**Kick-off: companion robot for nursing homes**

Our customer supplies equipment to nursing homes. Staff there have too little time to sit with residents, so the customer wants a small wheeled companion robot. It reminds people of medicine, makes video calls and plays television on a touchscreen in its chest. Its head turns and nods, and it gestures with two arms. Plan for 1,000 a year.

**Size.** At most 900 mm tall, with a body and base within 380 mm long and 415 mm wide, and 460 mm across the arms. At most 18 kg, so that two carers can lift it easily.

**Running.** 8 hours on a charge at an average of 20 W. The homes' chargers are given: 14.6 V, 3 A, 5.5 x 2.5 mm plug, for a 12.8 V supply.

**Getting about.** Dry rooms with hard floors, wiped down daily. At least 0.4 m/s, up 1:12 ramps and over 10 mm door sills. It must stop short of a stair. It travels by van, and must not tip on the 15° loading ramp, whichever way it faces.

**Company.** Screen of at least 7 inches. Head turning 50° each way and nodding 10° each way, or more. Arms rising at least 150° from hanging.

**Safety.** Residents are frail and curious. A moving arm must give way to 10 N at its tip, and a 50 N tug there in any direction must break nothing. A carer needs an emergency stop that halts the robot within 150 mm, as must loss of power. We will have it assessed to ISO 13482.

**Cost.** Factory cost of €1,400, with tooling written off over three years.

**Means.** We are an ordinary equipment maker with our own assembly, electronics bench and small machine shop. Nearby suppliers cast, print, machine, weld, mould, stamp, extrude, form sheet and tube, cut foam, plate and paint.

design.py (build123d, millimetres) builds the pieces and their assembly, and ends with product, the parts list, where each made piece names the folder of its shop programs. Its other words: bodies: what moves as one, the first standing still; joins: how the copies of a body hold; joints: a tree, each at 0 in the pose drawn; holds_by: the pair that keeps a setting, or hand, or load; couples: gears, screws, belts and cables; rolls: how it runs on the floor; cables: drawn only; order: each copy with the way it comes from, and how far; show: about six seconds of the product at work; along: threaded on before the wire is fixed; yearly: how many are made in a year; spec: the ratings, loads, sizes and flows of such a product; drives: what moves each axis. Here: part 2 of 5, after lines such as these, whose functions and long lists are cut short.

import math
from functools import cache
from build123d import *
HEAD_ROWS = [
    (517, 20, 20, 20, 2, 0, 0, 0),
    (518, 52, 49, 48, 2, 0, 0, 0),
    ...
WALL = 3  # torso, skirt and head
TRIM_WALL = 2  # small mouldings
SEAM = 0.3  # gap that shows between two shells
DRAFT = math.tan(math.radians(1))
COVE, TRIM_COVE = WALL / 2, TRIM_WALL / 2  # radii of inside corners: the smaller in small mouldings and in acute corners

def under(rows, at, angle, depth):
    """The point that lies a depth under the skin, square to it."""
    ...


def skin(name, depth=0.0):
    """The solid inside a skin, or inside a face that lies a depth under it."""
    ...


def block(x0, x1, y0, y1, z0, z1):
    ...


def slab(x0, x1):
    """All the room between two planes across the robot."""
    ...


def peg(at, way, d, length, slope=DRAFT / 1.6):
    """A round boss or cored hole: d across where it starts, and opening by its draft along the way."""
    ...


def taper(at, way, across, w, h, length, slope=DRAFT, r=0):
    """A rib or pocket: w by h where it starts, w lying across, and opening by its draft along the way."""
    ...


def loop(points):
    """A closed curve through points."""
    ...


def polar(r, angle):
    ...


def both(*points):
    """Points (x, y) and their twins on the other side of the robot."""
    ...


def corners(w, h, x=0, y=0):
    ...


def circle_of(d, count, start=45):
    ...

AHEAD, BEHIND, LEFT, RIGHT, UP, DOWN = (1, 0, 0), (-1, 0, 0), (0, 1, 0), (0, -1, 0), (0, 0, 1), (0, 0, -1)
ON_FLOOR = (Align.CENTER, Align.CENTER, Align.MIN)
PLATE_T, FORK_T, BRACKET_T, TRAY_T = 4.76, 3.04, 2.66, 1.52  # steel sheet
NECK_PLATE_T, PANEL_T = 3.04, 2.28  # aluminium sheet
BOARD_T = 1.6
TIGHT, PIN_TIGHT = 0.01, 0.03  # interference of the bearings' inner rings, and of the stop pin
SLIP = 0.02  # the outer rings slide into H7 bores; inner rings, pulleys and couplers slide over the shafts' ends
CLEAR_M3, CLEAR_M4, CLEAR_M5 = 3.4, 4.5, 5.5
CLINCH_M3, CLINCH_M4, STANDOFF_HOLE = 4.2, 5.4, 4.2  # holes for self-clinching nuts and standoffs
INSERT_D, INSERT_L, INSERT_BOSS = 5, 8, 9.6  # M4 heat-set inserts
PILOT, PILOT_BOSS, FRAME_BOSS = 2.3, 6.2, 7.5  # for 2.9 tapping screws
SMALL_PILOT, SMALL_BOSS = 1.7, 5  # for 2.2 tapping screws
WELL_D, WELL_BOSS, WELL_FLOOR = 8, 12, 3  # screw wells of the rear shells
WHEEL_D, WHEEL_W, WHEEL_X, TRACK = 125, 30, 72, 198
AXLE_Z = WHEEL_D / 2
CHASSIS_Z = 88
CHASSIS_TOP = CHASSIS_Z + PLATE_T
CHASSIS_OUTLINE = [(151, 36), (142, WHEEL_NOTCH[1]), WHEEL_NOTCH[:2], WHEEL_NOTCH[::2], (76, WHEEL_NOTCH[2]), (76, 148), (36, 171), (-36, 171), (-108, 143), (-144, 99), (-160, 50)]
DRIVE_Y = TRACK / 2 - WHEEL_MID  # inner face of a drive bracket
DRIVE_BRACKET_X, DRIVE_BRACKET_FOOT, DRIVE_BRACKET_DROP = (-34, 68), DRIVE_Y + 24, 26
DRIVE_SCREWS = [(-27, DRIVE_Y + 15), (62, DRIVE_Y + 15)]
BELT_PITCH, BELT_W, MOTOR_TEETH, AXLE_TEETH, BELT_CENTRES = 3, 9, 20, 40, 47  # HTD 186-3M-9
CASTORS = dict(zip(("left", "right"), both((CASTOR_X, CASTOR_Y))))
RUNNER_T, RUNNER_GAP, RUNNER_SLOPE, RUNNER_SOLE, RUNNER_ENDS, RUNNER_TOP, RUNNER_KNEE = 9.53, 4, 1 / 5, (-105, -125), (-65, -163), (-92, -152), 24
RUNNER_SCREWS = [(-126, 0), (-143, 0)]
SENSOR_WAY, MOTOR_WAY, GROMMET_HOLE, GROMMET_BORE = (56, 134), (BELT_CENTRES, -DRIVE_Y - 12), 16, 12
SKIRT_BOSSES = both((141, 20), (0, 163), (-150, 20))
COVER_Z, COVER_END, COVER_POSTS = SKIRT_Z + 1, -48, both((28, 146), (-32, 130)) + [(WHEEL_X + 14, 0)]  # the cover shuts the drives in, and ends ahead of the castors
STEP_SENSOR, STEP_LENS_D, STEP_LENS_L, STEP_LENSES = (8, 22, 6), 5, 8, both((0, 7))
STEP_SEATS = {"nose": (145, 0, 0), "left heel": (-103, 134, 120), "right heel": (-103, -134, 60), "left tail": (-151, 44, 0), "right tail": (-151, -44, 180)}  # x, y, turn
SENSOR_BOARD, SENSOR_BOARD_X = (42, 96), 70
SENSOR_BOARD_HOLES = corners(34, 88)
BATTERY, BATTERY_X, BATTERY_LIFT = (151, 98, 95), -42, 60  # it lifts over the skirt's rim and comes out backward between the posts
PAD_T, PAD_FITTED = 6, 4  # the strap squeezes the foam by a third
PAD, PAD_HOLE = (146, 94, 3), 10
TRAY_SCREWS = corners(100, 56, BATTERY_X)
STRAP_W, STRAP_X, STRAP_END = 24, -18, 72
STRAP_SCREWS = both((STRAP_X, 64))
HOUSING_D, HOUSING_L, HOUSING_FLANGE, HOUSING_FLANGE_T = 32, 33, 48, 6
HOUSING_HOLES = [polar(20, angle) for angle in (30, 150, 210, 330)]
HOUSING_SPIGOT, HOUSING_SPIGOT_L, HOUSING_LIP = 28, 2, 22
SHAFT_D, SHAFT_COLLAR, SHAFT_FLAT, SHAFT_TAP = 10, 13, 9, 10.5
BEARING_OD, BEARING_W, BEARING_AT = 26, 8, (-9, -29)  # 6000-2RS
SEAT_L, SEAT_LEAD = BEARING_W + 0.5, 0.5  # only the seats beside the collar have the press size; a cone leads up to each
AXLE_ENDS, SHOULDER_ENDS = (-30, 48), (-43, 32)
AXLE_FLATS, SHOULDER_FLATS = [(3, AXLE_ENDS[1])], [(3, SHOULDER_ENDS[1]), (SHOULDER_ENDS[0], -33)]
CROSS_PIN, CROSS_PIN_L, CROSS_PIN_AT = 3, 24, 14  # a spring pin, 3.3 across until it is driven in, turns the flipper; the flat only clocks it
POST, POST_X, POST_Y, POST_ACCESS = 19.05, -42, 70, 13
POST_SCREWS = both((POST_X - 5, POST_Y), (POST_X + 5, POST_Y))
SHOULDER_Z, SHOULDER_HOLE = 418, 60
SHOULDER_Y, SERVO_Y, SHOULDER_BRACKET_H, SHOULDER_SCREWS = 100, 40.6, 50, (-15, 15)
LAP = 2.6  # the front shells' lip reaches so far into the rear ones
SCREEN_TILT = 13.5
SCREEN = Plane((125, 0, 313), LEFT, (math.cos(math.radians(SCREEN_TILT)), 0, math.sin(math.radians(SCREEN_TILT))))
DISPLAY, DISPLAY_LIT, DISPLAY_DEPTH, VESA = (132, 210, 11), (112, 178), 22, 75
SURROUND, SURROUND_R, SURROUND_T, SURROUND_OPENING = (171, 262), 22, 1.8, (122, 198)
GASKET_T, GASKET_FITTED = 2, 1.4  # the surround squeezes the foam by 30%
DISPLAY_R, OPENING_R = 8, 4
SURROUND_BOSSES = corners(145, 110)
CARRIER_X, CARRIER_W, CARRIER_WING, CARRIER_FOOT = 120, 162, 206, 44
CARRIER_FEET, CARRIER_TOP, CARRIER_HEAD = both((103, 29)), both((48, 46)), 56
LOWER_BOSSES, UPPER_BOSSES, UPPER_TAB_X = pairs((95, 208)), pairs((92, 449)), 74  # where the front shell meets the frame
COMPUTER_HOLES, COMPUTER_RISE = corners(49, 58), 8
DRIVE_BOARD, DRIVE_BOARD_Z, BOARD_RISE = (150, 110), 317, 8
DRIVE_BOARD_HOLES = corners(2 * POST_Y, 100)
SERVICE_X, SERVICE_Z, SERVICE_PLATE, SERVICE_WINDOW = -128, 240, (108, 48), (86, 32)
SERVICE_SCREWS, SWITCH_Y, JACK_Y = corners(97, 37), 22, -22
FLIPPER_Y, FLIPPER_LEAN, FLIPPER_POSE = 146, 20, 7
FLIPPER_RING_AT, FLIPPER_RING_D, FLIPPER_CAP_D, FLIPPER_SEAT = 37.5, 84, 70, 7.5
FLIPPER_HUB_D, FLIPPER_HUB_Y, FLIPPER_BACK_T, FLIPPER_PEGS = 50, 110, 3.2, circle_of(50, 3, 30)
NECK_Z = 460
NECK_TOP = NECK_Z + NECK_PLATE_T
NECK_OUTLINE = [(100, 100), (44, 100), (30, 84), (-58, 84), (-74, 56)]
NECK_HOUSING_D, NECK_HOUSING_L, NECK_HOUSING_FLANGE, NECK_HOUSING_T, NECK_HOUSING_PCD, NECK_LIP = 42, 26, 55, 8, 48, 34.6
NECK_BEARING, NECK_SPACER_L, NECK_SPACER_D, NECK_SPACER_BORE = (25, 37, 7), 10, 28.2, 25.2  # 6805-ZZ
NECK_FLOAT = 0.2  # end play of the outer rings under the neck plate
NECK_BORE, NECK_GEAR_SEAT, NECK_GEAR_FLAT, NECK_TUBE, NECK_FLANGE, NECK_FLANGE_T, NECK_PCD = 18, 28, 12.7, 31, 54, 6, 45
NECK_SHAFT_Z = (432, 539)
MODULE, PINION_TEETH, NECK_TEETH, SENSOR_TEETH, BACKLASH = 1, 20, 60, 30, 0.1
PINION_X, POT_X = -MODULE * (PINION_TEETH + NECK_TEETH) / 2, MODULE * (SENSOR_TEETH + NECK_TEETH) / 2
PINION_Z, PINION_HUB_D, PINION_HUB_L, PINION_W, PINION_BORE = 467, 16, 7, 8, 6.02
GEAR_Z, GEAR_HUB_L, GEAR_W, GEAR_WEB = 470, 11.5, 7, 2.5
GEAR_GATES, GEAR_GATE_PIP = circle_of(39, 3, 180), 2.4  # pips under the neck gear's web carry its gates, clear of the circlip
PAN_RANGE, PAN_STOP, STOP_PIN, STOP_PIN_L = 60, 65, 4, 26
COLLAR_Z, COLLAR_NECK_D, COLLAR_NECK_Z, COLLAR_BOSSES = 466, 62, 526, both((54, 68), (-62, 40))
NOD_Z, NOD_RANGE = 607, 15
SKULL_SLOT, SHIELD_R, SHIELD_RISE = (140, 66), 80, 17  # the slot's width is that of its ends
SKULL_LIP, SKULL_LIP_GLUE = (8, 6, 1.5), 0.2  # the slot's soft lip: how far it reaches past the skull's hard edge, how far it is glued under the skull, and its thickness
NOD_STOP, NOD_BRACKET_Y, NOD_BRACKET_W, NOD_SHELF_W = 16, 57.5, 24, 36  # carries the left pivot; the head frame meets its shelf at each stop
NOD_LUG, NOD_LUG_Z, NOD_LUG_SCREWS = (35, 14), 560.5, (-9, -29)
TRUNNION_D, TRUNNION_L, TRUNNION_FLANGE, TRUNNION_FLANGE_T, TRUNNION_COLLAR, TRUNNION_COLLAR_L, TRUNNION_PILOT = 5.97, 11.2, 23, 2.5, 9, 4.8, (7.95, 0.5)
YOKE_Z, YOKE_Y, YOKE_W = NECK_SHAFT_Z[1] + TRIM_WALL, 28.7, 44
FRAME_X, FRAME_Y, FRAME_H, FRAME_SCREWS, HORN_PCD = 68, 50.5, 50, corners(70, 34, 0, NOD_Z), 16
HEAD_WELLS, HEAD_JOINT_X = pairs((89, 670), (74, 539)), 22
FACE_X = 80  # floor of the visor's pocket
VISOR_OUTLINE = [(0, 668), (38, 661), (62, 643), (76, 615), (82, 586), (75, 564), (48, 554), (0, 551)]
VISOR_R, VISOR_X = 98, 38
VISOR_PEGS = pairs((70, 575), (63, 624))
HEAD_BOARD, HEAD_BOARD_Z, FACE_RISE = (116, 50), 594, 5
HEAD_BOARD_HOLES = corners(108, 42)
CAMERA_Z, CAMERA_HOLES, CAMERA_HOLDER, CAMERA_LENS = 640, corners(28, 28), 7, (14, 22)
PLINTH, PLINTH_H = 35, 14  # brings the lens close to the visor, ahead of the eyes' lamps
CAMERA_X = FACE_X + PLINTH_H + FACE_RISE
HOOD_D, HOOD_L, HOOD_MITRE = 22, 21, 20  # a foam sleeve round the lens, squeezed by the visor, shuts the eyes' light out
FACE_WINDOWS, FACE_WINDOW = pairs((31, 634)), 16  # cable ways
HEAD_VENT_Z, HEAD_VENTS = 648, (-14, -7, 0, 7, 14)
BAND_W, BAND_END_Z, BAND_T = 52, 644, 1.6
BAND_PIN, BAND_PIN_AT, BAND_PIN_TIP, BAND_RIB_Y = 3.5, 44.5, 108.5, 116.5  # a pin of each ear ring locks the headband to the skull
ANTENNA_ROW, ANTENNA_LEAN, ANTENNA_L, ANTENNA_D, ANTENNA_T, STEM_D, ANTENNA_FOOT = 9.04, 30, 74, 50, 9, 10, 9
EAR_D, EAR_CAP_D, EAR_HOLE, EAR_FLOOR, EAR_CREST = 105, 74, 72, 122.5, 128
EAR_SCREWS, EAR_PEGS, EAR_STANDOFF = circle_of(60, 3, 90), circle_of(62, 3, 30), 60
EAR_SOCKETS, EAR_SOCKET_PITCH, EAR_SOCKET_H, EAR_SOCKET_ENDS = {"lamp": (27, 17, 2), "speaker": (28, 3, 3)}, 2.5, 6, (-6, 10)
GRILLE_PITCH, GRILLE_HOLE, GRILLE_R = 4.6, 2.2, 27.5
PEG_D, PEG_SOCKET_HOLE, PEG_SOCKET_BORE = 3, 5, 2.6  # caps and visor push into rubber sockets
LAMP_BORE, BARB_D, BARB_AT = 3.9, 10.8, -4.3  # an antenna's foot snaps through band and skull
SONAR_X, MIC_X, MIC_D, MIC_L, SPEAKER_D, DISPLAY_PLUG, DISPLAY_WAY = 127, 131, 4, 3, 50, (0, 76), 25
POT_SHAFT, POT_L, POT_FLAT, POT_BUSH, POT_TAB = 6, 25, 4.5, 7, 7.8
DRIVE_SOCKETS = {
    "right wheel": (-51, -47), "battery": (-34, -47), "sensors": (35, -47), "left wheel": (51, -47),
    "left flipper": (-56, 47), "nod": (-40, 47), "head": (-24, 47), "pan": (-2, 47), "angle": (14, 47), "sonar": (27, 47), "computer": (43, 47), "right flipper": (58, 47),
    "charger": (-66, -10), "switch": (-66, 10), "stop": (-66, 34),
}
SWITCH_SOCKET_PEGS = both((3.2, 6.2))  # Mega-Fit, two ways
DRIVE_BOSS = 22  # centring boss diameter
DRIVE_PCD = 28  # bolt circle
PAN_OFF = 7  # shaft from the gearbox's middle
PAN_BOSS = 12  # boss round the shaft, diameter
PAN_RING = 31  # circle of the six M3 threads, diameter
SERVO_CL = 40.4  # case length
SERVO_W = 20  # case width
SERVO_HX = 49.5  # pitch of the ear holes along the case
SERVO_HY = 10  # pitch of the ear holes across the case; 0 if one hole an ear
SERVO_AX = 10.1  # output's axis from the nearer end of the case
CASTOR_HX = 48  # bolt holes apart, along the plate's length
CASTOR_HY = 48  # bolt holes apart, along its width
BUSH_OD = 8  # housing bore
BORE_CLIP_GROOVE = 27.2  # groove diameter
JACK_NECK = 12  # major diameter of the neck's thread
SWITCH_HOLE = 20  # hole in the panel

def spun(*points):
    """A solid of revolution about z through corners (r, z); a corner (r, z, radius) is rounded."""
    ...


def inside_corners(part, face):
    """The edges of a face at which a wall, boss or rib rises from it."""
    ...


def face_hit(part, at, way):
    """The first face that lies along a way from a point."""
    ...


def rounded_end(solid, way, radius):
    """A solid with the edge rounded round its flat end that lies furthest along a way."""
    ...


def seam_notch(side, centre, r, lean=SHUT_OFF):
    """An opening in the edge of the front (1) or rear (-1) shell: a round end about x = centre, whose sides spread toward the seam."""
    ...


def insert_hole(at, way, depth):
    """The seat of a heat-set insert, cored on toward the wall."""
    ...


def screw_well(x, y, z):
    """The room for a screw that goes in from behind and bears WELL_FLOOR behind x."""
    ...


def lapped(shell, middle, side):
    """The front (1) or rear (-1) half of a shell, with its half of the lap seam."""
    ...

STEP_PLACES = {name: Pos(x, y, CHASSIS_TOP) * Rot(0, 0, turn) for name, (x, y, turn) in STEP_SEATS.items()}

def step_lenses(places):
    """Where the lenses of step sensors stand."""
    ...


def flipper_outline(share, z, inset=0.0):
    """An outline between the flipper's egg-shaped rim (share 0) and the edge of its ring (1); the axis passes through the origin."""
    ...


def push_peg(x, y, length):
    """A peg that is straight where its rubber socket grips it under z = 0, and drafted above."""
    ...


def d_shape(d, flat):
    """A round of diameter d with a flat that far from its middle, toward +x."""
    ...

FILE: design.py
def make_flipper_back():
    """Along the shoulder's axis z, from where the flipper's rim crosses it."""
    lean = Rot(-FLIPPER_LEAN, 0, 0)
    floor, socket = FLIPPER_HUB_Y - FLIPPER_Y, SHOULDER_Y + SHOULDER_ENDS[1] - FLIPPER_Y
    slot = SHOULDER_Y + CROSS_PIN_AT + CROSS_PIN / 2 + 0.5 - FLIPPER_Y
    with BuildPart() as back:
        add(peg((0, 0, floor), UP, FLIPPER_HUB_D, 50, DRAFT))
        split(bisect_by=Plane(lean).offset(-1), keep=Keep.BOTTOM)
        add(Solid.extrude(lean * Face(flipper_outline(0, 0)), (0, 0, -FLIPPER_BACK_T)))
        fillet(inside_corners(back.part, back.faces().filter_by(GeomType.CONE)[0]), COVE)  # the drum's root
        add(rounded_end(peg((0, 0, floor + 2.5), UP, FLIPPER_HUB_D - 5, 60, DRAFT), DOWN, COVE), mode=Mode.SUBTRACT)
        add(peg((0, 0, socket + 2.5), DOWN, SHAFT_D + 5, socket - floor + 1, DRAFT))
        add([taper((0, 0, socket - 2), DOWN, (*polar(1, angle), 0), FLIPPER_HUB_D - 2.4, 1.3, socket - floor - 3) for angle in (30, 90, 150)])  # ribs from the shaft's socket to the drum
        add(taper((0, 0, slot + TRIM_WALL), DOWN, AHEAD, CROSS_PIN + 2 * TRIM_WALL, CROSS_PIN_L + 2 * TRIM_WALL + 0.6, slot - floor + 1))
        for x, y in ((63, -70), (-63, -70), (0, -163)):  # pips that place the shell
            add(peg((lean * Pos(x, y, 0)).position + Vector(0, 0, 0.9), DOWN, 2, 2, DRAFT))
        loft([Pos(0, 0, z) * d_shape(SHAFT_D + 2 * play, SHAFT_FLAT - SHAFT_D / 2 + play) for z, play in ((floor, 0.22), (socket, 0.02))], ruled=True, mode=Mode.SUBTRACT)
        add(taper((0, 0, slot), DOWN, AHEAD, CROSS_PIN, CROSS_PIN_L + 0.6, slot - floor + 1), mode=Mode.SUBTRACT)  # for the cross pin
        add(peg((0, 0, floor), UP, CLEAR_M4, socket - floor + 5, 0), mode=Mode.SUBTRACT)
    return back.part


def make_flipper_ring():
    outer, inner = FLIPPER_RING_D / 2 - 0.15, FLIPPER_CAP_D / 2 + 0.15
    with BuildPart() as ring:
        add(spun((inner - 3, 0), (outer, 0), (outer - 0.1, 3.3), (outer - 1, 3.3), (inner, 1.6), (inner, 1.2), (inner - 3, 1.2)))
    return ring.part


def make_flipper_cap():
    r = FLIPPER_CAP_D / 2
    with BuildPart() as cap:
        with BuildSketch(Plane.XZ):
            with BuildLine():
                crown = TangentArc((0, 6), (r - 2, 4.6), tangent=(1, 0))
                edge = TangentArc(crown @ 1, (r - 0.1, 2.8), tangent=crown % 1)
                Polyline(edge @ 1, (r, 1.2), (r - 2, 1.2), (r - 2.5, 2.7))
                TangentArc((0, 4), (r - 2.5, 2.7), tangent=(1, 0))
                Line((0, 4), (0, 6))
            make_face()
        revolve(axis=Axis.Z)
        add([push_peg(x, y, 4.1) for x, y in FLIPPER_PEGS])
    return cap.part


def visor_outline(x, grow=0.0, flare=0.0):
    """The visor's edge across the robot at x, grown all round, and flared most at the cheeks."""
    half = [(y, z - NOD_Z) for y, z in VISOR_OUTLINE]
    points = []
    for y, z in half[::-1] + [(-y, z) for y, z in half[1:-1]]:
        more = 1 + grow / math.hypot(y, z)
        points.append((x, y * more * (1 + 0.38 * flare), NOD_Z + z * more * (1 + 0.13 * flare)))
    return loop(points)


def antenna_place(side):
    """An antenna's frame: y up its stem from the skull, z ahead."""
    root = under(HEAD_ROWS, ANTENNA_ROW, side * 90, 1 - BAND_T)
    return Pos(0, root.Y, root.Z) * Rot(-side * ANTENNA_LEAN, 0, 0) * Plane.YZ.location


def neck_slot(side, grow=0.0):
    """The room for the neck in the front (1) or rear (-1) half of the skull, grown all round."""
    notch = seam_notch(side, side * (SKULL_SLOT[0] - SKULL_SLOT[1]) / 2, SKULL_SLOT[1] / 2 + grow)
    return Solid.extrude(Pos(0, 0, COLLAR_NECK_Z - 20) * notch, (0, 0, 34))


def head_half(side, room):
    """A half of the skull, with the openings for neck, ears and antennae."""
    name = "head front" if side > 0 else "head rear"
    with BuildPart() as half:
        add(lapped(skin(name) - room, skin(name, WALL / 2 + 0.1 * side), side))
        extrude(Plane.XZ * Pos(0, NOD_Z) * seam_notch(side, 0, EAR_HOLE / 2), amount=EAR_CREST, both=True, mode=Mode.SUBTRACT)
        for s in (1, -1):  # for the antennae's feet
            with BuildSketch(Plane(antenna_place(s).position, AHEAD, (0, *polar(1, 90 - s * ANTENNA_LEAN)))):
                with Locations((-side * LAP, 0)):
                    SlotCenterToCenter(2 * LAP, ANTENNA_FOOT + 0.4)
            extrude(amount=10, both=True, mode=Mode.SUBTRACT)
        pin_notch = Plane.XZ * Pos(0, NOD_Z + BAND_PIN_AT) * seam_notch(side, side * (LAP / 2 + 0.7) - LAP / 2, BAND_PIN / 2 + 0.25)
        extrude(pin_notch, amount=EAR_CREST, both=True, mode=Mode.SUBTRACT)  # for the ear rings' pins
        add(neck_slot(side, SKULL_LIP[0]), mode=Mode.SUBTRACT)
    return half.part


def make_head_front():
    pocket = Solid.make_loft([visor_outline(FACE_X, 0.5), visor_outline(FACE_X + 63, 0.5, 1.4)], ruled=True)
    pocket_wall = Solid.make_loft([visor_outline(FACE_X - WALL, 2.6), visor_outline(FACE_X + 63, 2.6, 1.45)], ruled=True)
    bosses = [(HEAD_JOINT_X, y, z) for y, z in HEAD_WELLS]
    small = [(FACE_X + FACE_RISE, y, HEAD_BOARD_Z + z) for y, z in HEAD_BOARD_HOLES] + [(CAMERA_X, y, CAMERA_Z + z) for y, z in CAMERA_HOLES]
    plinth = Vector(FACE_X + PLINTH_H, 0, CAMERA_Z)
    with BuildPart() as inside:
        add([peg(at, AHEAD, INSERT_BOSS, 80) for at in bosses])
        add([insert_hole(at, AHEAD, 80) for at in bosses], mode=Mode.SUBTRACT)
        add(skin("head front", WALL / 2), mode=Mode.INTERSECT)
    with BuildPart() as shell:
        add(head_half(1, skin("head front", WALL) - pocket_wall))
        add(inside.part)
        add(pocket, mode=Mode.SUBTRACT)
        # behind the visor
        add([peg((FRAME_X, y, z), AHEAD, FRAME_BOSS, FACE_X - FRAME_X - 2) for y, z in FRAME_SCREWS])
        add([peg((FRAME_X, y, z), AHEAD, PILOT, FACE_X - FRAME_X - 2.5, 0) for y, z in FRAME_SCREWS], mode=Mode.SUBTRACT)
        add(taper(plinth, BEHIND, LEFT, PLINTH, PLINTH, PLINTH_H + 1, DRAFT, 3.5))
        add(rounded_end(taper(plinth - (WALL, 0, 0), BEHIND, LEFT, PLINTH - 5, PLINTH - 5, PLINTH_H + 1, DRAFT, 2), AHEAD, COVE), mode=Mode.SUBTRACT)
        add(peg(plinth - (WALL + 1, 0, 0), AHEAD, FACE_WINDOW, WALL + 2, 3 * DRAFT), mode=Mode.SUBTRACT)
        add([peg(at, BEHIND, SMALL_BOSS, FACE_RISE + 1) for at in small])
        add([peg(at, BEHIND, SMALL_PILOT, FACE_RISE + 1, 0) for at in small], mode=Mode.SUBTRACT)
        add([peg((FACE_X - WALL - 1, y, z), AHEAD, FACE_WINDOW, WALL + 2, 3 * DRAFT) for y, z in FACE_WINDOWS], mode=Mode.SUBTRACT)
        for y, z in VISOR_PEGS:
            add(peg((FACE_X + 1, y, z), BEHIND, PEG_SOCKET_HOLE, WALL + 2, 0), mode=Mode.SUBTRACT)
            add(peg((FACE_X - TRIM_WALL, y, z), BEHIND, PEG_SOCKET_HOLE + 3, WALL, 5 * DRAFT), mode=Mode.SUBTRACT)
        # the pocket's corners: round its floor and the plinth, where its wall meets the skull, and behind the floor
        floor = face_hit(shell.part, (CAMERA_X, 0, HEAD_BOARD_Z), BEHIND)
        plinth_root = floor.inner_wires().sort_by(SortBy.LENGTH)[-1]
        fillet([*floor.outer_wire().edges(), *plinth_root.edges()], COVE)
        lining = face_hit(shell.part, (0, 0, HEAD_WELLS[0][1] + 20), AHEAD)
        fillet(lining.inner_wires().sort_by(SortBy.LENGTH)[-1].edges(), TRIM_COVE)
        fillet(face_hit(shell.part, (0, 0, HEAD_BOARD_Z), AHEAD).outer_wire().edges(), WALL)
    return shell.part


def make_head_rear():
    with BuildPart() as inside:
        add([peg((HEAD_JOINT_X, y, z), BEHIND, WELL_BOSS, 110) for y, z in HEAD_WELLS])
        add(skin("head rear", WALL / 2), mode=Mode.INTERSECT)
    with BuildPart() as shell:
        add(head_half(-1, skin("head rear", WALL)))
        add(inside.part)
        add([cut for y, z in HEAD_WELLS for cut in screw_well(HEAD_JOINT_X, y, z)], mode=Mode.SUBTRACT)
        add([taper((-95, y, HEAD_VENT_Z), BEHIND, LEFT, 2, 16, 40, DRAFT, 0.8) for y in HEAD_VENTS], mode=Mode.SUBTRACT)
    return shell.part


def skull_lip(side):
    """The soft lip in the front (1) or rear (-1) half of the skull; it lies on the inside of the wall."""
    name = "head front" if side > 0 else "head rear"
    past, glued, thick = SKULL_LIP
    with BuildPart() as lip:
        add(neck_slot(side, past + glued))
        add(neck_slot(side), mode=Mode.SUBTRACT)
        add(skin(name, WALL + SKULL_LIP_GLUE), mode=Mode.INTERSECT)
        add(skin(name, WALL + SKULL_LIP_GLUE + thick), mode=Mode.SUBTRACT)
        add(slab(-LAP, 400) if side > 0 else slab(-400, -LAP - SEAM), mode=Mode.INTERSECT)
    return lip.part


def make_skull_lip_front():
    return skull_lip(1)


def make_skull_lip_rear():
    return skull_lip(-1)


def make_visor():
    ball = lambda inset: Solid.make_sphere(VISOR_R - inset, Plane((VISOR_X, 0, NOD_Z), BEHIND, UP))

    def dome(inset):
        return ball(inset) & Solid.make_loft([visor_outline(FACE_X - inset, -inset), visor_outline(FACE_X + 60, -inset - 1.5)], ruled=True)

    with BuildPart() as visor:
        add(dome(0))
        chamfer(visor.faces().sort_by(Axis.X)[0].edges(), COVE / 2)  # clears the pocket's rounded corner
        add(dome(TRIM_WALL), mode=Mode.SUBTRACT)
        fillet(inside_corners(visor.part, face_hit(visor.part, (FACE_X, 0, CAMERA_Z), AHEAD)), TRIM_COVE)
        for y, z in VISOR_PEGS:
            add(Plane((FACE_X, y, z), z_dir=AHEAD) * push_peg(0, 0, 40) & ball(TRIM_WALL / 2))
    return visor.part


def make_lens_hood():
    """Along the lens z; y is up."""
    with BuildPart() as hood:
        Cylinder(HOOD_D / 2, HOOD_L + HOOD_D, align=ON_FLOOR)
        Hole(CAMERA_LENS[0] / 2)
        split(bisect_by=Plane(Pos(0, 0, HOOD_L) * Rot(-HOOD_MITRE, 0, 0)), keep=Keep.BOTTOM)
    return hood.part


def band_holes():
    """Holes drilled in the headband for the antennae and the ear rings' pins: start, way, diameter."""
    holes = []
    for side in (1, -1):
        start = (antenna_place(side) * Pos(0, 2, 0)).position
        holes.append((start, (antenna_place(side).position - start).normalized(), ANTENNA_FOOT + 0.1))
        holes.append((Vector(0, side * (BAND_PIN_TIP + 7), NOD_Z + BAND_PIN_AT), Vector(0, -side, 0), BAND_PIN + 0.5))
    return holes


def make_headband(drilled=True):
    with BuildPart() as band:
        add(taper((0, 0, BAND_END_Z), UP, AHEAD, BAND_W, 300, 90, -DRAFT))
        add(skin("head front", -BAND_T - 0.1), mode=Mode.INTERSECT)
        add(skin("head front", -0.1), mode=Mode.SUBTRACT)
        if drilled:
            add([peg(at, way, d, 8, 0) for at, way, d in band_holes()], mode=Mode.SUBTRACT)
    return band.part


def make_antenna_half():
    """Two of these, face to face, make a soft antenna with a lamp inside; it bends aside when it is grabbed."""
    r, top, foot = ANTENNA_D / 2, ANTENNA_T / 2, ANTENNA_FOOT / 2
    upright = Rot(-90, 0, 0)
    with BuildPart() as half:
        add(upright * spun((0, BARB_AT - 4), (foot - 0.8, BARB_AT - 4), (BARB_D / 2, BARB_AT - 0.6), (BARB_D / 2, BARB_AT), (foot, BARB_AT), (foot, 1.4),
                           (8, 1.4), (8, 2.2), (STEM_D / 2 + 0.5, 7, 6), (STEM_D / 2 - 1.4, ANTENNA_L - r + 3), (0, ANTENNA_L - r + 3)))
        split(bisect_by=Plane.XY)
        with Locations((0, ANTENNA_L, 0)):  # the disc, with two ridges and a middle button
            add(spun((0, 0), (r, 0), (r - 0.4, top, 2.5), (r - 5, top, 1), (r - 7.5, top - 1.3, 1), (r - 10, top, 1), (r - 13, top, 1), (r - 16, top - 1.3, 1), (r - 20, top + 0.3, 4), (0, top + 0.3)))
            add(spun((0, 0), (r - 2.4, 0), (r - 3, 1.7), (0, 1.7)), mode=Mode.SUBTRACT)
        add(peg((0, -10, 0), LEFT, LAMP_BORE, ANTENNA_L - r + 14, 0), mode=Mode.SUBTRACT)  # way for the lamp's lead
        add(peg((r - 1.3, ANTENNA_L, -0.8), UP, 1, 1, 0))  # a pin and its socket place the halves
        add(peg((1.3 - r, ANTENNA_L, 0), UP, 1.1, 1, 0), mode=Mode.SUBTRACT)
    return half.part


def make_ear_ring():
    """Along the nod axis z, from the middle of the head; y is up."""
    r, well, floor = EAR_D / 2, EAR_CAP_D / 2 + 1.5, EAR_FLOOR - TRIM_WALL
    with BuildPart() as ring:
        add(spun((r + 0.1, 105), (r - 0.7, EAR_CREST, 9), (well + 0.5, EAR_CREST, 3), (well, EAR_FLOOR), (SPEAKER_D / 2 - 2, EAR_FLOOR), (SPEAKER_D / 2 - 2, floor),
                 (well + 1.9, floor), (well + 2.4, EAR_CREST - 2, 1), (r - 2.7, EAR_CREST - 2, 7), (r - 1.9, 105)))
        add(peg((-r - 5, -7, 116.7 - 340), AHEAD, 680, 2 * r + 10, 0), mode=Mode.SUBTRACT)  # the rim follows the skull
        for x, y in EAR_SCREWS:
            add(peg((x, y, FRAME_Y + EAR_STANDOFF), UP, 7, floor - FRAME_Y - EAR_STANDOFF + 1))
            add(peg((x, y, FRAME_Y + EAR_STANDOFF), UP, CLEAR_M3, 15), mode=Mode.SUBTRACT)
        add(peg((0, BAND_PIN_AT, BAND_PIN_TIP), UP, BAND_PIN, EAR_CREST - 1.4 - BAND_PIN_TIP))
        add(taper((0, BAND_PIN_AT + 1.5, BAND_RIB_Y), UP, LEFT, 12, 1.2, EAR_CREST - BAND_RIB_Y)
            & spun((well + 1, 110), (r - 1, 110), (r - 1.7, EAR_CREST - 1, 8), (well + 1.5, EAR_CREST - 1, 2)))  # a rib backs the pin down to the band
        with BuildSketch(Plane.XY.offset(100)):
            with Locations(*EAR_PEGS):
                Circle(PEG_SOCKET_HOLE / 2)
        extrude(amount=30, mode=Mode.SUBTRACT)
    return ring.part


def make_ear_cap():
    r = EAR_CAP_D / 2
    grid = [(i * GRILLE_PITCH, k * GRILLE_PITCH) for i in range(-6, 7) for k in range(-6, 7)]
    with BuildPart() as cap:
        with BuildSketch(Plane.XZ):
            with BuildLine():
                crown = TangentArc((0, 12), (r - 4, 8.4), tangent=(1, 0))
                edge = TangentArc(crown @ 1, (r - 0.3, 4.2), tangent=crown % 1)
                lining = TangentArc((0, 10), (r - 4.4, 6.4), tangent=(1, 0))
                corner = TangentArc(lining @ 1, (r - 2.3, 4), tangent=lining % 1)
                Polyline(edge @ 1, (r, 0), (r - 2, 0), corner @ 1)
                Line((0, 10), (0, 12))
            make_face()
        revolve(axis=Axis.Z)
        add([push_peg(x, y, 7.5) for x, y in EAR_PEGS])
        with BuildSketch():
            with Locations(*[p for p in grid if math.hypot(*p) < GRILLE_R]):
                Circle(GRILLE_HOLE / 2)
        extrude(amount=15, mode=Mode.SUBTRACT)
    return cap.part


def make_neck_shield():
    centre = NOD_Z - NECK_SHAFT_Z[1]
    across = lambda radius, z: (math.sqrt(radius**2 - (centre - z) ** 2), z)
    inner = SHIELD_R - TRIM_WALL
    with BuildPart() as shield:
        with BuildSketch(Plane.XZ):
            with BuildLine():
                outside = ThreePointArc(*(across(SHIELD_R, z) for z in (0, SHIELD_RISE / 2, SHIELD_RISE - 1.6)))
                lining = ThreePointArc(*(across(inner, z) for z in (TRIM_WALL, SHIELD_RISE / 2, SHIELD_RISE)))
                Polyline(outside @ 1, outside @ 1 + (0.03, 1.6), lining @ 1)
                Polyline(outside @ 0, (NECK_BORE / 2, 0), (NECK_BORE / 2, TRIM_WALL), lining @ 0)
            make_face()
        revolve(axis=Axis.Z)
        with Locations(*circle_of(NECK_PCD, 4)):
            Hole(CLEAR_M4 / 2)
    return shield.part


def gear_outline(teeth):
    """Involute teeth of 20 degrees, the first on +x."""
    pitch = MODULE * teeth / 2
    base, tip, root = pitch * math.cos(math.radians(20)), pitch + MODULE, pitch - 1.25 * MODULE
    involute = lambda r: math.sqrt(max(r * r / base**2 - 1, 0)) - math.acos(min(base / r, 1))
    half = lambda r: math.degrees((math.pi * MODULE / 2 - BACKLASH) / (2 * pitch) + involute(pitch) - involute(r))
    low = max(base, root)
    with BuildSketch() as outline:
        with BuildLine():
            for k in range(teeth):
                mid = 360 * k / teeth
                for side in (1, -1):
                    ThreePointArc(*(polar(r, mid + side * half(r)) for r in (low, (low + tip) / 2, tip)))
                    if root < base:
                        Line(polar(root, mid + side * half(root)), polar(base, mid + side * half(base)))
                ThreePointArc(*(polar(tip, mid + s * half(tip)) for s in (-1, 0, 1)))
                Line(polar(root, mid + half(root)), polar(root, mid + 360 / teeth - half(root)))
        make_face()
    return outline.sketch


def webbed_gear(teeth, hub_d, shaft, flat):
    """A moulded gear: rim, web, and a hub that reaches down from it and grips the shaft at its middle."""
    rim_d, web = MODULE * (teeth - 2.5) - 4.4, GEAR_HUB_L - GEAR_W + GEAR_WEB
    with BuildPart() as gear:
        extrude(Pos(0, 0, GEAR_HUB_L - GEAR_W) * gear_outline(teeth), amount=GEAR_W, dir=UP)
        add(peg((0, 0, web), UP, rim_d, GEAR_W, DRAFT), mode=Mode.SUBTRACT)
        add(spun((0, 0), (hub_d / 2 - 0.1, 0), (hub_d / 2, web - 1), (hub_d / 2 - 0.1, GEAR_HUB_L), (0, GEAR_HUB_L)))
        stations = ((0, 0.01), (GEAR_HUB_L / 2 - 1.4, -0.045), (GEAR_HUB_L / 2 + 1.4, -0.045), (GEAR_HUB_L, 0.01))
        loft([Pos(0, 0, z) * d_shape(shaft + 2 * play, flat + play) for z, play in stations], ruled=True, mode=Mode.SUBTRACT)
    return gear.part


def make_neck_gear():
    with BuildPart() as gear:
        add(webbed_gear(NECK_TEETH, NECK_GEAR_SEAT + 5, NECK_GEAR_SEAT, NECK_GEAR_FLAT))
        add([peg((x, y, 0), UP, GEAR_GATE_PIP, GEAR_HUB_L - GEAR_W + 1, DRAFT) for x, y in GEAR_GATES])
        with BuildSketch():  # the stop pin runs in this slot, on the side that the pinion never reaches
            with BuildLine(mode=Mode.PRIVATE):
                way = CenterArc((0, 0), NECK_HOUSING_PCD / 2, -PAN_STOP, 2 * PAN_STOP)
            SlotArc(way, STOP_PIN + 0.5)
        extrude(amount=GEAR_HUB_L, mode=Mode.SUBTRACT)
    return gear.part


def make_sensor_gear():
    return webbed_gear(SENSOR_TEETH, POT_SHAFT + 4.5, POT_SHAFT, POT_FLAT - POT_SHAFT / 2)


# ================================================================ sheet, hidden by the shells but for the service plate
def carrier_x(z):
    """The middle of the carrier's leaning face at a height."""
    lean = math.radians(SCREEN_TILT)
    return SCREEN.origin.X - (DISPLAY_DEPTH + PANEL_T / 2) / math.cos(lean) - (z - SCREEN.origin.Z) * math.tan(lean)


CARRIER_KNEE = SCREEN.origin.Z + (carrier_x(SCREEN.origin.Z) - CARRIER_X + PANEL_T / 2) / math.tan(math.radians(SCREEN_TILT))
BATTERY_Z = CHASSIS_TOP + TRAY_T + PAD_FITTED
TRAY_HALF, STRAP_HALF = BATTERY[0] / 2 + 0.5 + TRAY_T / 2, BATTERY[1] / 2 + 0.5 + TRAY_T / 2
STRAP_TOP = TRAY_T + PAD_FITTED + BATTERY[2] + TRAY_T / 2
SHOULDER_WEB = POST_X + POST / 2 + FORK_T / 2
NOD_SHELF = NOD_Z - FRAME_H / 2 / math.cos(math.radians(NOD_STOP)) - NOD_SHELF_W / 2 * math.tan(math.radians(NOD_STOP)) - FORK_T / 2

# Each bent piece from the side: its plane, its thickness and the corners of its middle line. Bends have an inside radius of one thickness.
PROFILES = {
    "drive bracket": (Plane.YZ, BRACKET_T, [(DRIVE_Y + BRACKET_T / 2, AXLE_Z - DRIVE_BRACKET_DROP), (DRIVE_Y + BRACKET_T / 2, CHASSIS_Z - BRACKET_T / 2), (DRIVE_BRACKET_FOOT, CHASSIS_Z - BRACKET_T / 2)]),
    "battery tray": (Plane.XZ, TRAY_T, [(-TRAY_HALF, 25), (-TRAY_HALF, TRAY_T / 2), (TRAY_HALF, TRAY_T / 2), (TRAY_HALF, 25)]),
    "battery strap": (Plane.YZ, TRAY_T, [(-STRAP_END, TRAY_T / 2), (-STRAP_HALF, TRAY_T / 2), (-STRAP_HALF, STRAP_TOP), (STRAP_HALF, STRAP_TOP), (STRAP_HALF, TRAY_T / 2), (STRAP_END, TRAY_T / 2)]),
    "shoulder bracket": (Plane.XY, FORK_T, [(26, SHOULDER_Y + FORK_T / 2), (SHOULDER_WEB, SHOULDER_Y + FORK_T / 2), (SHOULDER_WEB, SERVO_Y + FORK_T / 2), (42, SERVO_Y + FORK_T / 2)]),
    "screen carrier": (Plane.XZ, PANEL_T, [(CARRIER_X - 26, CHASSIS_TOP + PANEL_T / 2), (CARRIER_X - PANEL_T / 2, CHASSIS_TOP + PANEL_T / 2), (CARRIER_X - PANEL_T / 2, CARRIER_KNEE),
                                           (carrier_x(NECK_Z - PANEL_T / 2), NECK_Z - PANEL_T / 2), (38, NECK_Z - PANEL_T / 2)]),
    "neck plate": (Plane.XZ, NECK_PLATE_T, [(NECK_OUTLINE[-1][0], NECK_Z + NECK_PLATE_T / 2), (UPPER_TAB_X - NECK_PLATE_T / 2, NECK_Z + NECK_PLATE_T / 2), (UPPER_TAB_X - NECK_PLATE_T / 2, NECK_Z - 24)]),
    "yoke": (Plane.YZ, FORK_T, [(-YOKE_Y - FORK_T / 2, NOD_Z + 7), (-YOKE_Y - FORK_T / 2, YOKE_Z + FORK_T / 2), (YOKE_Y + FORK_T / 2, YOKE_Z + FORK_T / 2), (YOKE_Y + FORK_T / 2, NOD_Z + 42)]),
    "nod bracket": (Plane.YZ, FORK_T, [(YOKE_Y + 1.5 * FORK_T, NOD_LUG_Z - NOD_LUG[1] / 2), (YOKE_Y + 1.5 * FORK_T, NOD_SHELF), (NOD_BRACKET_Y + FORK_T / 2, NOD_SHELF),
                                       (NOD_BRACKET_Y + FORK_T / 2, NOD_Z + NOD_BRACKET_W / 2)]),
    "head frame": (Plane.XY, PANEL_T, [(-37, FRAME_Y - PANEL_T / 2), (FRAME_X - PANEL_T / 2, FRAME_Y - PANEL_T / 2), (FRAME_X - PANEL_T / 2, PANEL_T / 2 - FRAME_Y), (-37, PANEL_T / 2 - FRAME_Y)]),
}


def bent(name, width):
    """A strip of a width, bent to a profile."""
    plane, t, points = PROFILES[name]
    with BuildPart() as strip:
        with BuildSketch(plane):
            with BuildLine(mode=Mode.PRIVATE) as middle:
                FilletPolyline(*points, radius=1.5 * t)
            trace(middle.edges(), line_width=t)
        extrude(amount=width / 2, both=True)
    return strip.part


def turned_round(points):
    """Points of the left drive, given from the axle, and those of the right one, which is the same turned half round."""
    return [(WHEEL_X + side * x, side * y) for side in (1, -1) for x, y in points]


SERVO_MID = SERVO_CL / 2 - SERVO_AX  # the case's middle from the output
SERVO_HOLES = corners(SERVO_HX, SERVO_HY, SERVO_MID)  # standard servo ears, 49.5 x 10
CASTOR_SCREWS = [hole for x, y in CASTORS.values() for hole in corners(CASTOR_HX, CASTOR_HY, x, y)]  # castor plates, 48 x 48
SENSOR_SCREWS = [seat[:2] for seat in STEP_SEATS.values()] + [(SENSOR_BOARD_X + x, y) for x, y in SENSOR_BOARD_HOLES]
GROMMETS = both(SENSOR_WAY) + turned_round([MOTOR_WAY])
PAN_SCREWS = [(PINION_X - PAN_OFF + x, y) for x, y in (polar(PAN_RING / 2, angle) for angle in (60, 120, 240, 300))]

# Tapped holes of each piece: mouth, way in, thread, and the thread's depth if the hole is blind.
TAPPED = {
    "chassis": [((x, y, CHASSIS_TOP), DOWN, d, None) for d, points in ((3, SENSOR_SCREWS), (4, COVER_POSTS + TRAY_SCREWS + STRAP_SCREWS + CARRIER_FEET + turned_round(DRIVE_SCREWS)), (6, CASTOR_SCREWS))
                for x, y in points],
    "sill runner": [((x, CHASSIS_Z, 0), RIGHT, 4, 14) for x, _ in RUNNER_SCREWS],
    "shoulder bracket": [((x, SERVO_Y, z), LEFT, 3, None) for x, z in SERVO_HOLES],
    "yoke": [((x, YOKE_Y + FORK_T, NOD_Z + z), RIGHT, 3, None) for z, x in SERVO_HOLES] + [((0, -YOKE_Y - FORK_T, NOD_Z), LEFT, 5, None)]
    + [((x, YOKE_Y + FORK_T, NOD_LUG_Z), RIGHT, 4, None) for x in NOD_LUG_SCREWS],
    "post": [((x - POST_X, 0, z), way, 4, 14) for z, way in ((CHASSIS_TOP, UP), (NECK_Z, DOWN)) for x, y in POST_SCREWS if y > 0]
    + [((-POST / 2, 0, DRIVE_BOARD_Z + z), AHEAD, 3, 8) for y, z in DRIVE_BOARD_HOLES if y > 0],
    "bearing housing": [((x, y, 0), DOWN, 3, None) for x, y in HOUSING_HOLES],
    "neck housing": [((x, y, 0), DOWN, 3, None) for x, y in circle_of(NECK_HOUSING_PCD, 4)],
    "neck shaft": [((x, y, NECK_SHAFT_Z[1]), DOWN, 4, None) for x, y in circle_of(NECK_PCD, 4)],
    "pinion": [((PINION_HUB_D / 2, 0, PINION_HUB_L / 2), BEHIND, 3, None)],
}
PITCH = {2.5: 0.45, 3: 0.5, 4: 0.7, 5: 0.8, 6: 1}
TAP_RUN_OUT = 3  # a blind hole is drilled so much deeper than its thread


def blind_thread(at, way, d, depth):
    core = (d - PITCH[d]) / 2
    return Plane(origin=at, z_dir=way) * spun((0, 0), (d / 2, 0), (d / 2, depth), (core, depth), (core, depth + TAP_RUN_OUT), (0, depth + TAP_RUN_OUT + 0.6 * core))


def tapped(name, through):
    return [blind_thread(at, way, d, depth) if depth else peg(at, way, d, through, 0) for at, way, d, depth in TAPPED[name]]


def make_chassis():
    with BuildPart() as plate:
        with BuildSketch(Plane.XY.offset(CHASSIS_Z)) as blank:
            Polygon(*CHASSIS_OUTLINE, *[(x, -y) for x, y in reversed(CHASSIS_OUTLINE)], align=None)
            fillet(blank.vertices(), 6)
            lenses = [(at.X, at.Y) for at in step_lenses(STEP_PLACES.values())]
            for d, points in ((CLEAR_M4, SKIRT_BOSSES + POST_SCREWS + RUNNER_SCREWS), (GROMMET_HOLE, GROMMETS), (STEP_LENS_D + 0.5, lenses)):
                with Locations(*points):
                    Circle(d / 2, mode=Mode.SUBTRACT)
        extrude(amount=PLATE_T)
        add(tapped("chassis", PLATE_T), mode=Mode.SUBTRACT)
    return plate.part


def make_sill_runner():
    """Lying on its side: y is up."""
    front, back = ((end, RUNNER_GAP + abs(end - sole) * RUNNER_SLOPE) for end, sole in zip(RUNNER_ENDS, RUNNER_SOLE))
    with BuildPart() as runner:
        with BuildSketch() as side:
            Polygon(*[(x, CHASSIS_Z) for x in RUNNER_TOP], (back[0], RUNNER_KNEE), back, *[(x, RUNNER_GAP) for x in reversed(RUNNER_SOLE)], front, (front[0], RUNNER_KNEE), align=None)
            fillet(side.vertices(), 2)
        extrude(amount=RUNNER_T / 2, both=True)
        add(tapped("sill runner", RUNNER_T), mode=Mode.SUBTRACT)
    return runner.part


def make_drive_bracket():
    with BuildPart() as bracket:
        add(bent("drive bracket", 200))
        add(slab(*DRIVE_BRACKET_X), mode=Mode.INTERSECT)
        fillet(bracket.edges().filter_by(Axis.Y).group_by(Axis.Z)[0], 8)
        with BuildSketch(Plane.XZ.offset(-DRIVE_Y)):
            with Locations((0, AXLE_Z)):
                Circle(HOUSING_SPIGOT / 2 + 0.1)
                with Locations(*HOUSING_HOLES):
                    Circle(CLEAR_M3 / 2)
            with Locations((BELT_CENTRES, AXLE_Z)):  # the motor slides to tighten the belt
                SlotCenterToCenter(2, DRIVE_BOSS + 0.2)
                for angle in (45, -45):
                    Rectangle(DRIVE_PCD, 3.6, rotation=angle)
                with Locations(*circle_of(DRIVE_PCD, 4)):
                    SlotCenterToCenter(2, 3.2)
        extrude(amount=-BRACKET_T, mode=Mode.SUBTRACT)
        add([peg((x, y, CHASSIS_Z), DOWN, CLEAR_M4, BRACKET_T, 0) for x, y in DRIVE_SCREWS], mode=Mode.SUBTRACT)
    return bracket.part


def make_battery_tray():
    with BuildPart() as tray:
        add(bent("battery tray", PAD[1]))
        fillet(tray.edges().filter_by(Axis.X).group_by(Axis.Z)[-1], 6)
        with Locations(*[(x - BATTERY_X, y) for x, y in TRAY_SCREWS]):
            Hole(CLEAR_M4 / 2)
    return tray.part


def make_battery_pad():
    with BuildPart() as pad:
        with BuildSketch():
            RectangleRounded(*PAD)
            with Locations(*[(x - BATTERY_X, y) for x, y in TRAY_SCREWS]):
                Circle(PAD_HOLE / 2, mode=Mode.SUBTRACT)
        extrude(amount=PAD_T)
    return pad.part


def make_battery_strap():
    with BuildPart() as strap:
        add(bent("battery strap", STRAP_W))
        ends = strap.edges().filter_by(Axis.Z).group_by(Axis.Y)
        fillet(ends[0] + ends[-1], 4)
        with Locations(*[(0, y) for _, y in STRAP_SCREWS]):
            Hole(CLEAR_M5 / 2)
    return strap.part


def make_shoulder_bracket():
    with BuildPart() as bracket:
        add(bent("shoulder bracket", SHOULDER_BRACKET_H))
        fillet(bracket.edges().filter_by(Axis.Y).filter_by_position(Axis.X, 0, 50), 6)
        with BuildSketch(Plane.XZ.offset(-SHOULDER_Y)):
            Circle(HOUSING_SPIGOT / 2 + 0.1)
            Rectangle(30, SHAFT_D + 1, align=(Align.MIN, Align.CENTER))  # the shaft comes in from the front
            with Locations(*HOUSING_HOLES):
                Circle(CLEAR_M3 / 2)
        extrude(amount=-FORK_T, mode=Mode.SUBTRACT)
        with BuildSketch(Plane.XZ.offset(-SERVO_Y)):
            with Locations((SERVO_MID, 0)):
                RectangleRounded(SERVO_CL + 1.2, SERVO_W + 1.2, 1)  # the servo lines itself up on the shaft before it is screwed tight
        extrude(amount=-FORK_T, mode=Mode.SUBTRACT)
        add([peg((POST_X + POST / 2, POST_Y, z), AHEAD, CLEAR_M4, FORK_T, 0) for z in SHOULDER_SCREWS], mode=Mode.SUBTRACT)
        add(tapped("shoulder bracket", FORK_T), mode=Mode.SUBTRACT)
    return bracket.part


def make_screen_carrier():
    wing_z, half = LOWER_BOSSES[0][1], CARRIER_W / 2
    side = [(CARRIER_FOOT, CHASSIS_Z), (CARRIER_FOOT, wing_z - 35), (CARRIER_WING / 2, wing_z - 9), (CARRIER_WING / 2, wing_z + 9), (half, wing_z + 20),
            (half, NECK_Z - 85), (CARRIER_HEAD, NECK_Z - 30), (CARRIER_HEAD, NECK_TOP)]
    with BuildPart() as carrier:
        add(bent("screen carrier", CARRIER_WING + 2))
        with BuildSketch(Plane.YZ) as front:
            Polygon(*side, *[(-y, z) for y, z in reversed(side)], align=None)
            fillet(front.vertices().filter_by_position(Axis.Y, CHASSIS_TOP, NECK_Z), 5)
            with Locations((0, CHASSIS_Z)):  # way for the nose sensor's lead
                RectangleRounded(28, 80, 6, mode=Mode.SUBTRACT)
            with Locations((0, NECK_Z + 5)):  # way for the sensors' leads
                RectangleRounded(66, 50, 6, mode=Mode.SUBTRACT)
        extrude(amount=CARRIER_X + 1, mode=Mode.INTERSECT)
        with BuildSketch(SCREEN.offset(-DISPLAY_DEPTH)):
            for d, points in ((CLEAR_M4, SURROUND_BOSSES + corners(VESA, VESA)), (STANDOFF_HOLE, COMPUTER_HOLES), (DISPLAY_WAY, [DISPLAY_PLUG])):  # VESA 75
                with Locations(*points):
                    Circle(d / 2)
            with Locations((0, 141)):
                RectangleRounded(66, 22, 5)
        extrude(amount=-PANEL_T, mode=Mode.SUBTRACT)
        add([peg((CARRIER_X, y, z), BEHIND, CLEAR_M4, PANEL_T, 0) for y, z in LOWER_BOSSES], mode=Mode.SUBTRACT)
        add([peg((x, y, CHASSIS_TOP), UP, 5, PANEL_T, 0) for x, y in CARRIER_FEET], mode=Mode.SUBTRACT)
        add([peg((x, y, NECK_Z), DOWN, CLINCH_M4, PANEL_T, 0) for x, y in CARRIER_TOP], mode=Mode.SUBTRACT)
    return carrier.part


def make_screen_gasket():
    with BuildPart() as gasket:
        with BuildSketch():
            RectangleRounded(*DISPLAY[:2], DISPLAY_R)
            RectangleRounded(*SURROUND_OPENING, OPENING_R, mode=Mode.SUBTRACT)
        extrude(amount=GASKET_T)
    return gasket.part


def make_neck_plate():
    holes = ((NECK_LIP, [(0, 0)]), (CLEAR_M3, circle_of(NECK_HOUSING_PCD, 4) + PAN_SCREWS), (STOP_PIN + 0.2, [(NECK_HOUSING_PCD / 2, 0)]), (PAN_BOSS + 0.3, [(PINION_X, 0)]),
             (POT_BUSH + 0.2, [(POT_X, 0)]), (3.2, [(POT_X, POT_TAB)]), (CLEAR_M4, POST_SCREWS + COLLAR_BOSSES), (5, CARRIER_TOP))
    with BuildPart() as plate:
        add(bent("neck plate", 220))
        with BuildSketch(Plane.XY.offset(NECK_Z - 40)) as top:
            Polygon(*NECK_OUTLINE, *[(x, -y) for x, y in reversed(NECK_OUTLINE)], align=None)
            fillet(top.vertices(), 8)
            with Locations((UPPER_TAB_X + 11, 0)):  # leaves the two tabs
                RectangleRounded(40, 2 * UPPER_BOSSES[0][0] - 16, 3, mode=Mode.SUBTRACT)
            for d, points in holes:
                with Locations(*points):
                    Circle(d / 2, mode=Mode.SUBTRACT)
        extrude(amount=50, mode=Mode.INTERSECT)
        add([peg((UPPER_TAB_X, y, z), BEHIND, CLEAR_M4, NECK_PLATE_T, 0) for y, z in UPPER_BOSSES], mode=Mode.SUBTRACT)
    return plate.part


def nod_lug(y):
    """The tail by which yoke and nod bracket are screwed together, behind the face's shell."""
    with BuildPart() as lug:
        add(block(-NOD_LUG[0], 0, y, y + FORK_T, NOD_LUG_Z - NOD_LUG[1] / 2, NOD_LUG_Z + NOD_LUG[1] / 2))
        fillet(lug.edges().filter_by(Axis.Y).group_by(Axis.X)[0], 5)
    return lug.part


def make_nod_bracket():
    with BuildPart() as bracket:
        add(bent("nod bracket", NOD_SHELF_W))
        with Locations(*[(x, FRAME_Y + 1.5, NOD_Z) for x in (NOD_SHELF_W / 2, -NOD_SHELF_W / 2)]):  # the ear's standoffs swing past the leg
            Box(NOD_SHELF_W - NOD_BRACKET_W, 20, 100, align=(Align.CENTER, Align.MIN, Align.CENTER), mode=Mode.SUBTRACT)
        fillet(bracket.edges().filter_by(Axis.Y).group_by(Axis.Z)[-1], 8)
        add(nod_lug(YOKE_Y + FORK_T))
        add([peg((x, YOKE_Y + FORK_T, NOD_LUG_Z), LEFT, CLEAR_M5, FORK_T, 0) for x in NOD_LUG_SCREWS], mode=Mode.SUBTRACT)  # it lines itself up on the trunnion before it is screwed tight
        add(peg((0, NOD_BRACKET_Y, NOD_Z), LEFT, BUSH_OD, FORK_T, 0), mode=Mode.SUBTRACT)  # reamed H7; the bush comes oversize
    return bracket.part


def make_yoke():
    with BuildPart() as yoke:
        add(bent("yoke", YOKE_W))
        fillet(yoke.edges().filter_by(Axis.Y).filter_by_position(Axis.Z, NOD_Z, NOD_Z + 50), 8)
        add(nod_lug(YOKE_Y))
        with BuildSketch(Plane.XY.offset(YOKE_Z)):
            Circle(NECK_BORE / 2 + 1)
            with Locations(*circle_of(NECK_PCD, 4)):
                Circle(CLEAR_M4 / 2)
        extrude(amount=FORK_T, mode=Mode.SUBTRACT)
        with BuildSketch(Plane.XZ.offset(-YOKE_Y)):
            with Locations((0, NOD_Z + SERVO_MID)):
                RectangleRounded(SERVO_W + 0.4, SERVO_CL + 0.4, 1)  # pilots the servo's case
        extrude(amount=-FORK_T, mode=Mode.SUBTRACT)
        add(tapped("yoke", FORK_T), mode=Mode.SUBTRACT)
    return yoke.part


def ear_socket_size(ways):
    return (ways + 1) * EAR_SOCKET_PITCH, EAR_SOCKET_H


def make_head_frame():
    """About the middle of the nod axis."""
    with BuildPart() as frame:
        add(bent("head frame", 80))
        with BuildSketch(Plane.XZ):
            with Locations((0, 6)):
                RectangleRounded(74, FRAME_H + 12, 10)
            Rectangle(FRAME_X + 1, FRAME_H, align=(Align.MIN, Align.CENTER))
            Circle(BUSH_OD / 2, mode=Mode.SUBTRACT)  # reamed H7; the bush comes oversize
            with Locations(*EAR_SCREWS):
                Circle(CLINCH_M3 / 2, mode=Mode.SUBTRACT)
            for x, z, ways in EAR_SOCKETS.values():
                with Locations((x, z)):
                    RectangleRounded(*[size + 0.3 for size in ear_socket_size(ways)], 0.5, mode=Mode.SUBTRACT)
        extrude(amount=FRAME_Y + 1, both=True, mode=Mode.INTERSECT)
        add([peg((x, FRAME_Y, z), RIGHT, CLEAR_M3, PANEL_T, 0) for x, z in circle_of(HORN_PCD, 4)], mode=Mode.SUBTRACT)
        add([peg((FRAME_X, y, z - NOD_Z), BEHIND, CLEAR_M3, PANEL_T, 0) for y, z in FRAME_SCREWS], mode=Mode.SUBTRACT)
    return frame.part


def make_service_plate():
    with BuildPart() as plate:
        with BuildSketch():
            RectangleRounded(*SERVICE_PLATE, 5)
            for d, points in ((CLEAR_M3, SERVICE_SCREWS), (SWITCH_HOLE + 0.2, [(SWITCH_Y, 0)]), (JACK_NECK + 0.2, [(JACK_Y, 0)])):
                with Locations(*points):
                    Circle(d / 2, mode=Mode.SUBTRACT)
        extrude(amount=PANEL_T)
    return plate.part


def bare_board(size, holes, d):
    with BuildPart() as board:
        with BuildSketch():
            RectangleRounded(*size, 3)
            with Locations(*holes):
                Circle(d / 2, mode=Mode.SUBTRACT)
        extrude(amount=BOARD_T)
    return board.part


def make_drive_board():
    with BuildPart() as board:
        add(bare_board(DRIVE_BOARD, DRIVE_BOARD_HOLES, 3.2))
        with Locations(DRIVE_SOCKETS["switch"]), Locations(*SWITCH_SOCKET_PEGS):
            Hole(1.5)
    return board.part


def make_sensor_board():
    return bare_board(SENSOR_BOARD, SENSOR_BOARD_HOLES, 3.2)


def make_head_board():
    return bare_board(HEAD_BOARD, HEAD_BOARD_HOLES, 2.7)


# ================================================================ sawn and turned, all hidden
def post_accesses():
    """Where the axes of the screen surround's screws come out at a post's back; screw and driver go in there."""
    screws = [SCREEN.from_local_coords((0, v)) for u, v in SURROUND_BOSSES if u > 0]
    return [Vector(-POST / 2, 0, p.Z - (p.X - POST_X + POST / 2) * math.tan(math.radians(SCREEN_TILT))) for p in screws]


def make_post():
    with BuildPart() as post:
        with Locations((0, 0, CHASSIS_TOP)):
            Box(POST, POST, NECK_Z - CHASSIS_TOP, align=ON_FLOOR)
        add([peg((-POST / 2, 0, SHOULDER_Z + z), AHEAD, CLEAR_M4, POST, 0) for z in SHOULDER_SCREWS], mode=Mode.SUBTRACT)
        add([peg(at - SCREEN.z_dir * 2, SCREEN.z_dir, POST_ACCESS, POST + 5, 0) for at in post_accesses()], mode=Mode.SUBTRACT)
        add(tapped("post", POST), mode=Mode.SUBTRACT)
    return post.part


LEAD_IN = 0.5
CLIP_GROOVE = (BEARING_AT[1] - 1.35, BEARING_AT[1] - 0.05)  # DIN 472, 26 x 1.2
NECK_SHOULDER = NECK_Z - NECK_FLOAT  # top of the upper neck bearing
NECK_SEAT = NECK_SHOULDER - 2 * NECK_BEARING[2] - NECK_SPACER_L  # underside of the lower neck bearing
NECK_GROOVE = (NECK_SEAT - 1.35, NECK_SEAT - 0.05)  # DIN 471, 25 x 1.2
GEAR_GROOVE = (GEAR_Z - 1.6, GEAR_Z)  # DIN 471, 28 x 1.5


def make_bearing_housing():
    body, flange, spigot, seat, lip, c = HOUSING_D / 2, HOUSING_FLANGE / 2, HOUSING_SPIGOT / 2, (BEARING_OD + SLIP) / 2, HOUSING_LIP / 2, LEAD_IN
    shoulder = BEARING_AT[0] + BEARING_W
    with BuildPart() as housing:
        add(spun((lip, HOUSING_SPIGOT_L), (spigot - c, HOUSING_SPIGOT_L), (spigot, HOUSING_SPIGOT_L - c), (spigot, 0), (flange, 0), (flange, -HOUSING_FLANGE_T), (body, -HOUSING_FLANGE_T),
                 (body, c - HOUSING_L), (body - c, -HOUSING_L), (seat + c, -HOUSING_L), (seat, c - HOUSING_L), (seat, shoulder), (lip, shoulder)))
        add(peg((0, 0, CLIP_GROOVE[0]), UP, BORE_CLIP_GROOVE, CLIP_GROOVE[1] - CLIP_GROOVE[0], 0), mode=Mode.SUBTRACT)
        add(tapped("bearing housing", HOUSING_FLANGE_T), mode=Mode.SUBTRACT)
    return housing.part


def journal(length):
    """One end of a shaft as (radius, distance from the collar): the bearing's seat, and past it a smaller size over which the bearing slides."""
    seat, free, c = (SHAFT_D + TIGHT) / 2, (SHAFT_D - SLIP) / 2, LEAD_IN
    if length <= SEAT_L + c:
        return [(seat, 0), (seat, length - c), (seat - c, length)]
    return [(seat, 0), (seat, SEAT_L), (free, SEAT_L + SEAT_LEAD), (free, length - c), (free - c, length)]


def stub_shaft(ends, flats):
    """A shaft with a collar between its two bearings, flats for what it drives, and a tapped end."""
    (low, high), r, collar = ends, SHAFT_D / 2, SHAFT_COLLAR / 2
    inner, outer = BEARING_AT[1] + BEARING_W, BEARING_AT[0]
    with BuildPart() as shaft:
        add(spun((0, low), *[(radius, inner - run) for radius, run in reversed(journal(inner - low))], (collar, inner),
                 (collar, outer), *[(radius, outer + run) for radius, run in journal(high - outer)], (0, high)))
        add([block(SHAFT_FLAT - SHAFT_D / 2, SHAFT_D, -r, r, *flat) for flat in flats], mode=Mode.SUBTRACT)
        add(blind_thread((0, 0, high), DOWN, 4, SHAFT_TAP), mode=Mode.SUBTRACT)
    return shaft.part


def make_axle():
    return stub_shaft(AXLE_ENDS, AXLE_FLATS)


def make_shoulder_shaft():
    with BuildPart() as shaft:
        add(stub_shaft(SHOULDER_ENDS, SHOULDER_FLATS))
        add(peg((0, -SHAFT_D, CROSS_PIN_AT), LEFT, CROSS_PIN, 2 * SHAFT_D, 0), mode=Mode.SUBTRACT)
    return shaft.part


def make_nod_trunnion():
    pin, collar, flange, pilot, c = TRUNNION_D / 2, TRUNNION_COLLAR / 2, TRUNNION_FLANGE / 2, TRUNNION_PILOT[0] / 2, LEAD_IN
    with BuildPart() as trunnion:
        add(spun((0, -TRUNNION_PILOT[1]), (pilot, -TRUNNION_PILOT[1]), (pilot, 0), (flange, 0), (flange, TRUNNION_FLANGE_T), (collar, TRUNNION_FLANGE_T),
                 (collar, TRUNNION_COLLAR_L), (pin, TRUNNION_COLLAR_L), (pin, TRUNNION_L - c), (pin - c, TRUNNION_L), (0, TRUNNION_L)))
        with Locations(*circle_of(HORN_PCD, 4)):
            Hole(CLEAR_M3 / 2)
    return trunnion.part


def make_neck_housing():
    body, flange, seat, lip, c, floor = NECK_HOUSING_D / 2, NECK_HOUSING_FLANGE / 2, (NECK_BEARING[1] + SLIP) / 2, NECK_LIP / 2, LEAD_IN, NECK_SEAT - NECK_Z
    with BuildPart() as housing:
        add(spun((seat + c, 0), (flange, 0), (flange, -NECK_HOUSING_T), (body, -NECK_HOUSING_T), (body, c - NECK_HOUSING_L), (body - c, -NECK_HOUSING_L),
                 (lip, -NECK_HOUSING_L), (lip, floor), (seat, floor), (seat, -c)))
        add(tapped("neck housing", NECK_HOUSING_T), mode=Mode.SUBTRACT)
        add(peg((NECK_HOUSING_PCD / 2, 0, 0), DOWN, STOP_PIN - PIN_TIGHT, NECK_HOUSING_T, 0), mode=Mode.SUBTRACT)
    return housing.part


def make_neck_spacer():  # between the inner rings, so that the shaft is pressed in against the lower one
    with BuildPart() as spacer:
        Cylinder(NECK_SPACER_D / 2, NECK_SPACER_L, align=ON_FLOOR)
        Hole(NECK_SPACER_BORE / 2)
    return spacer.part
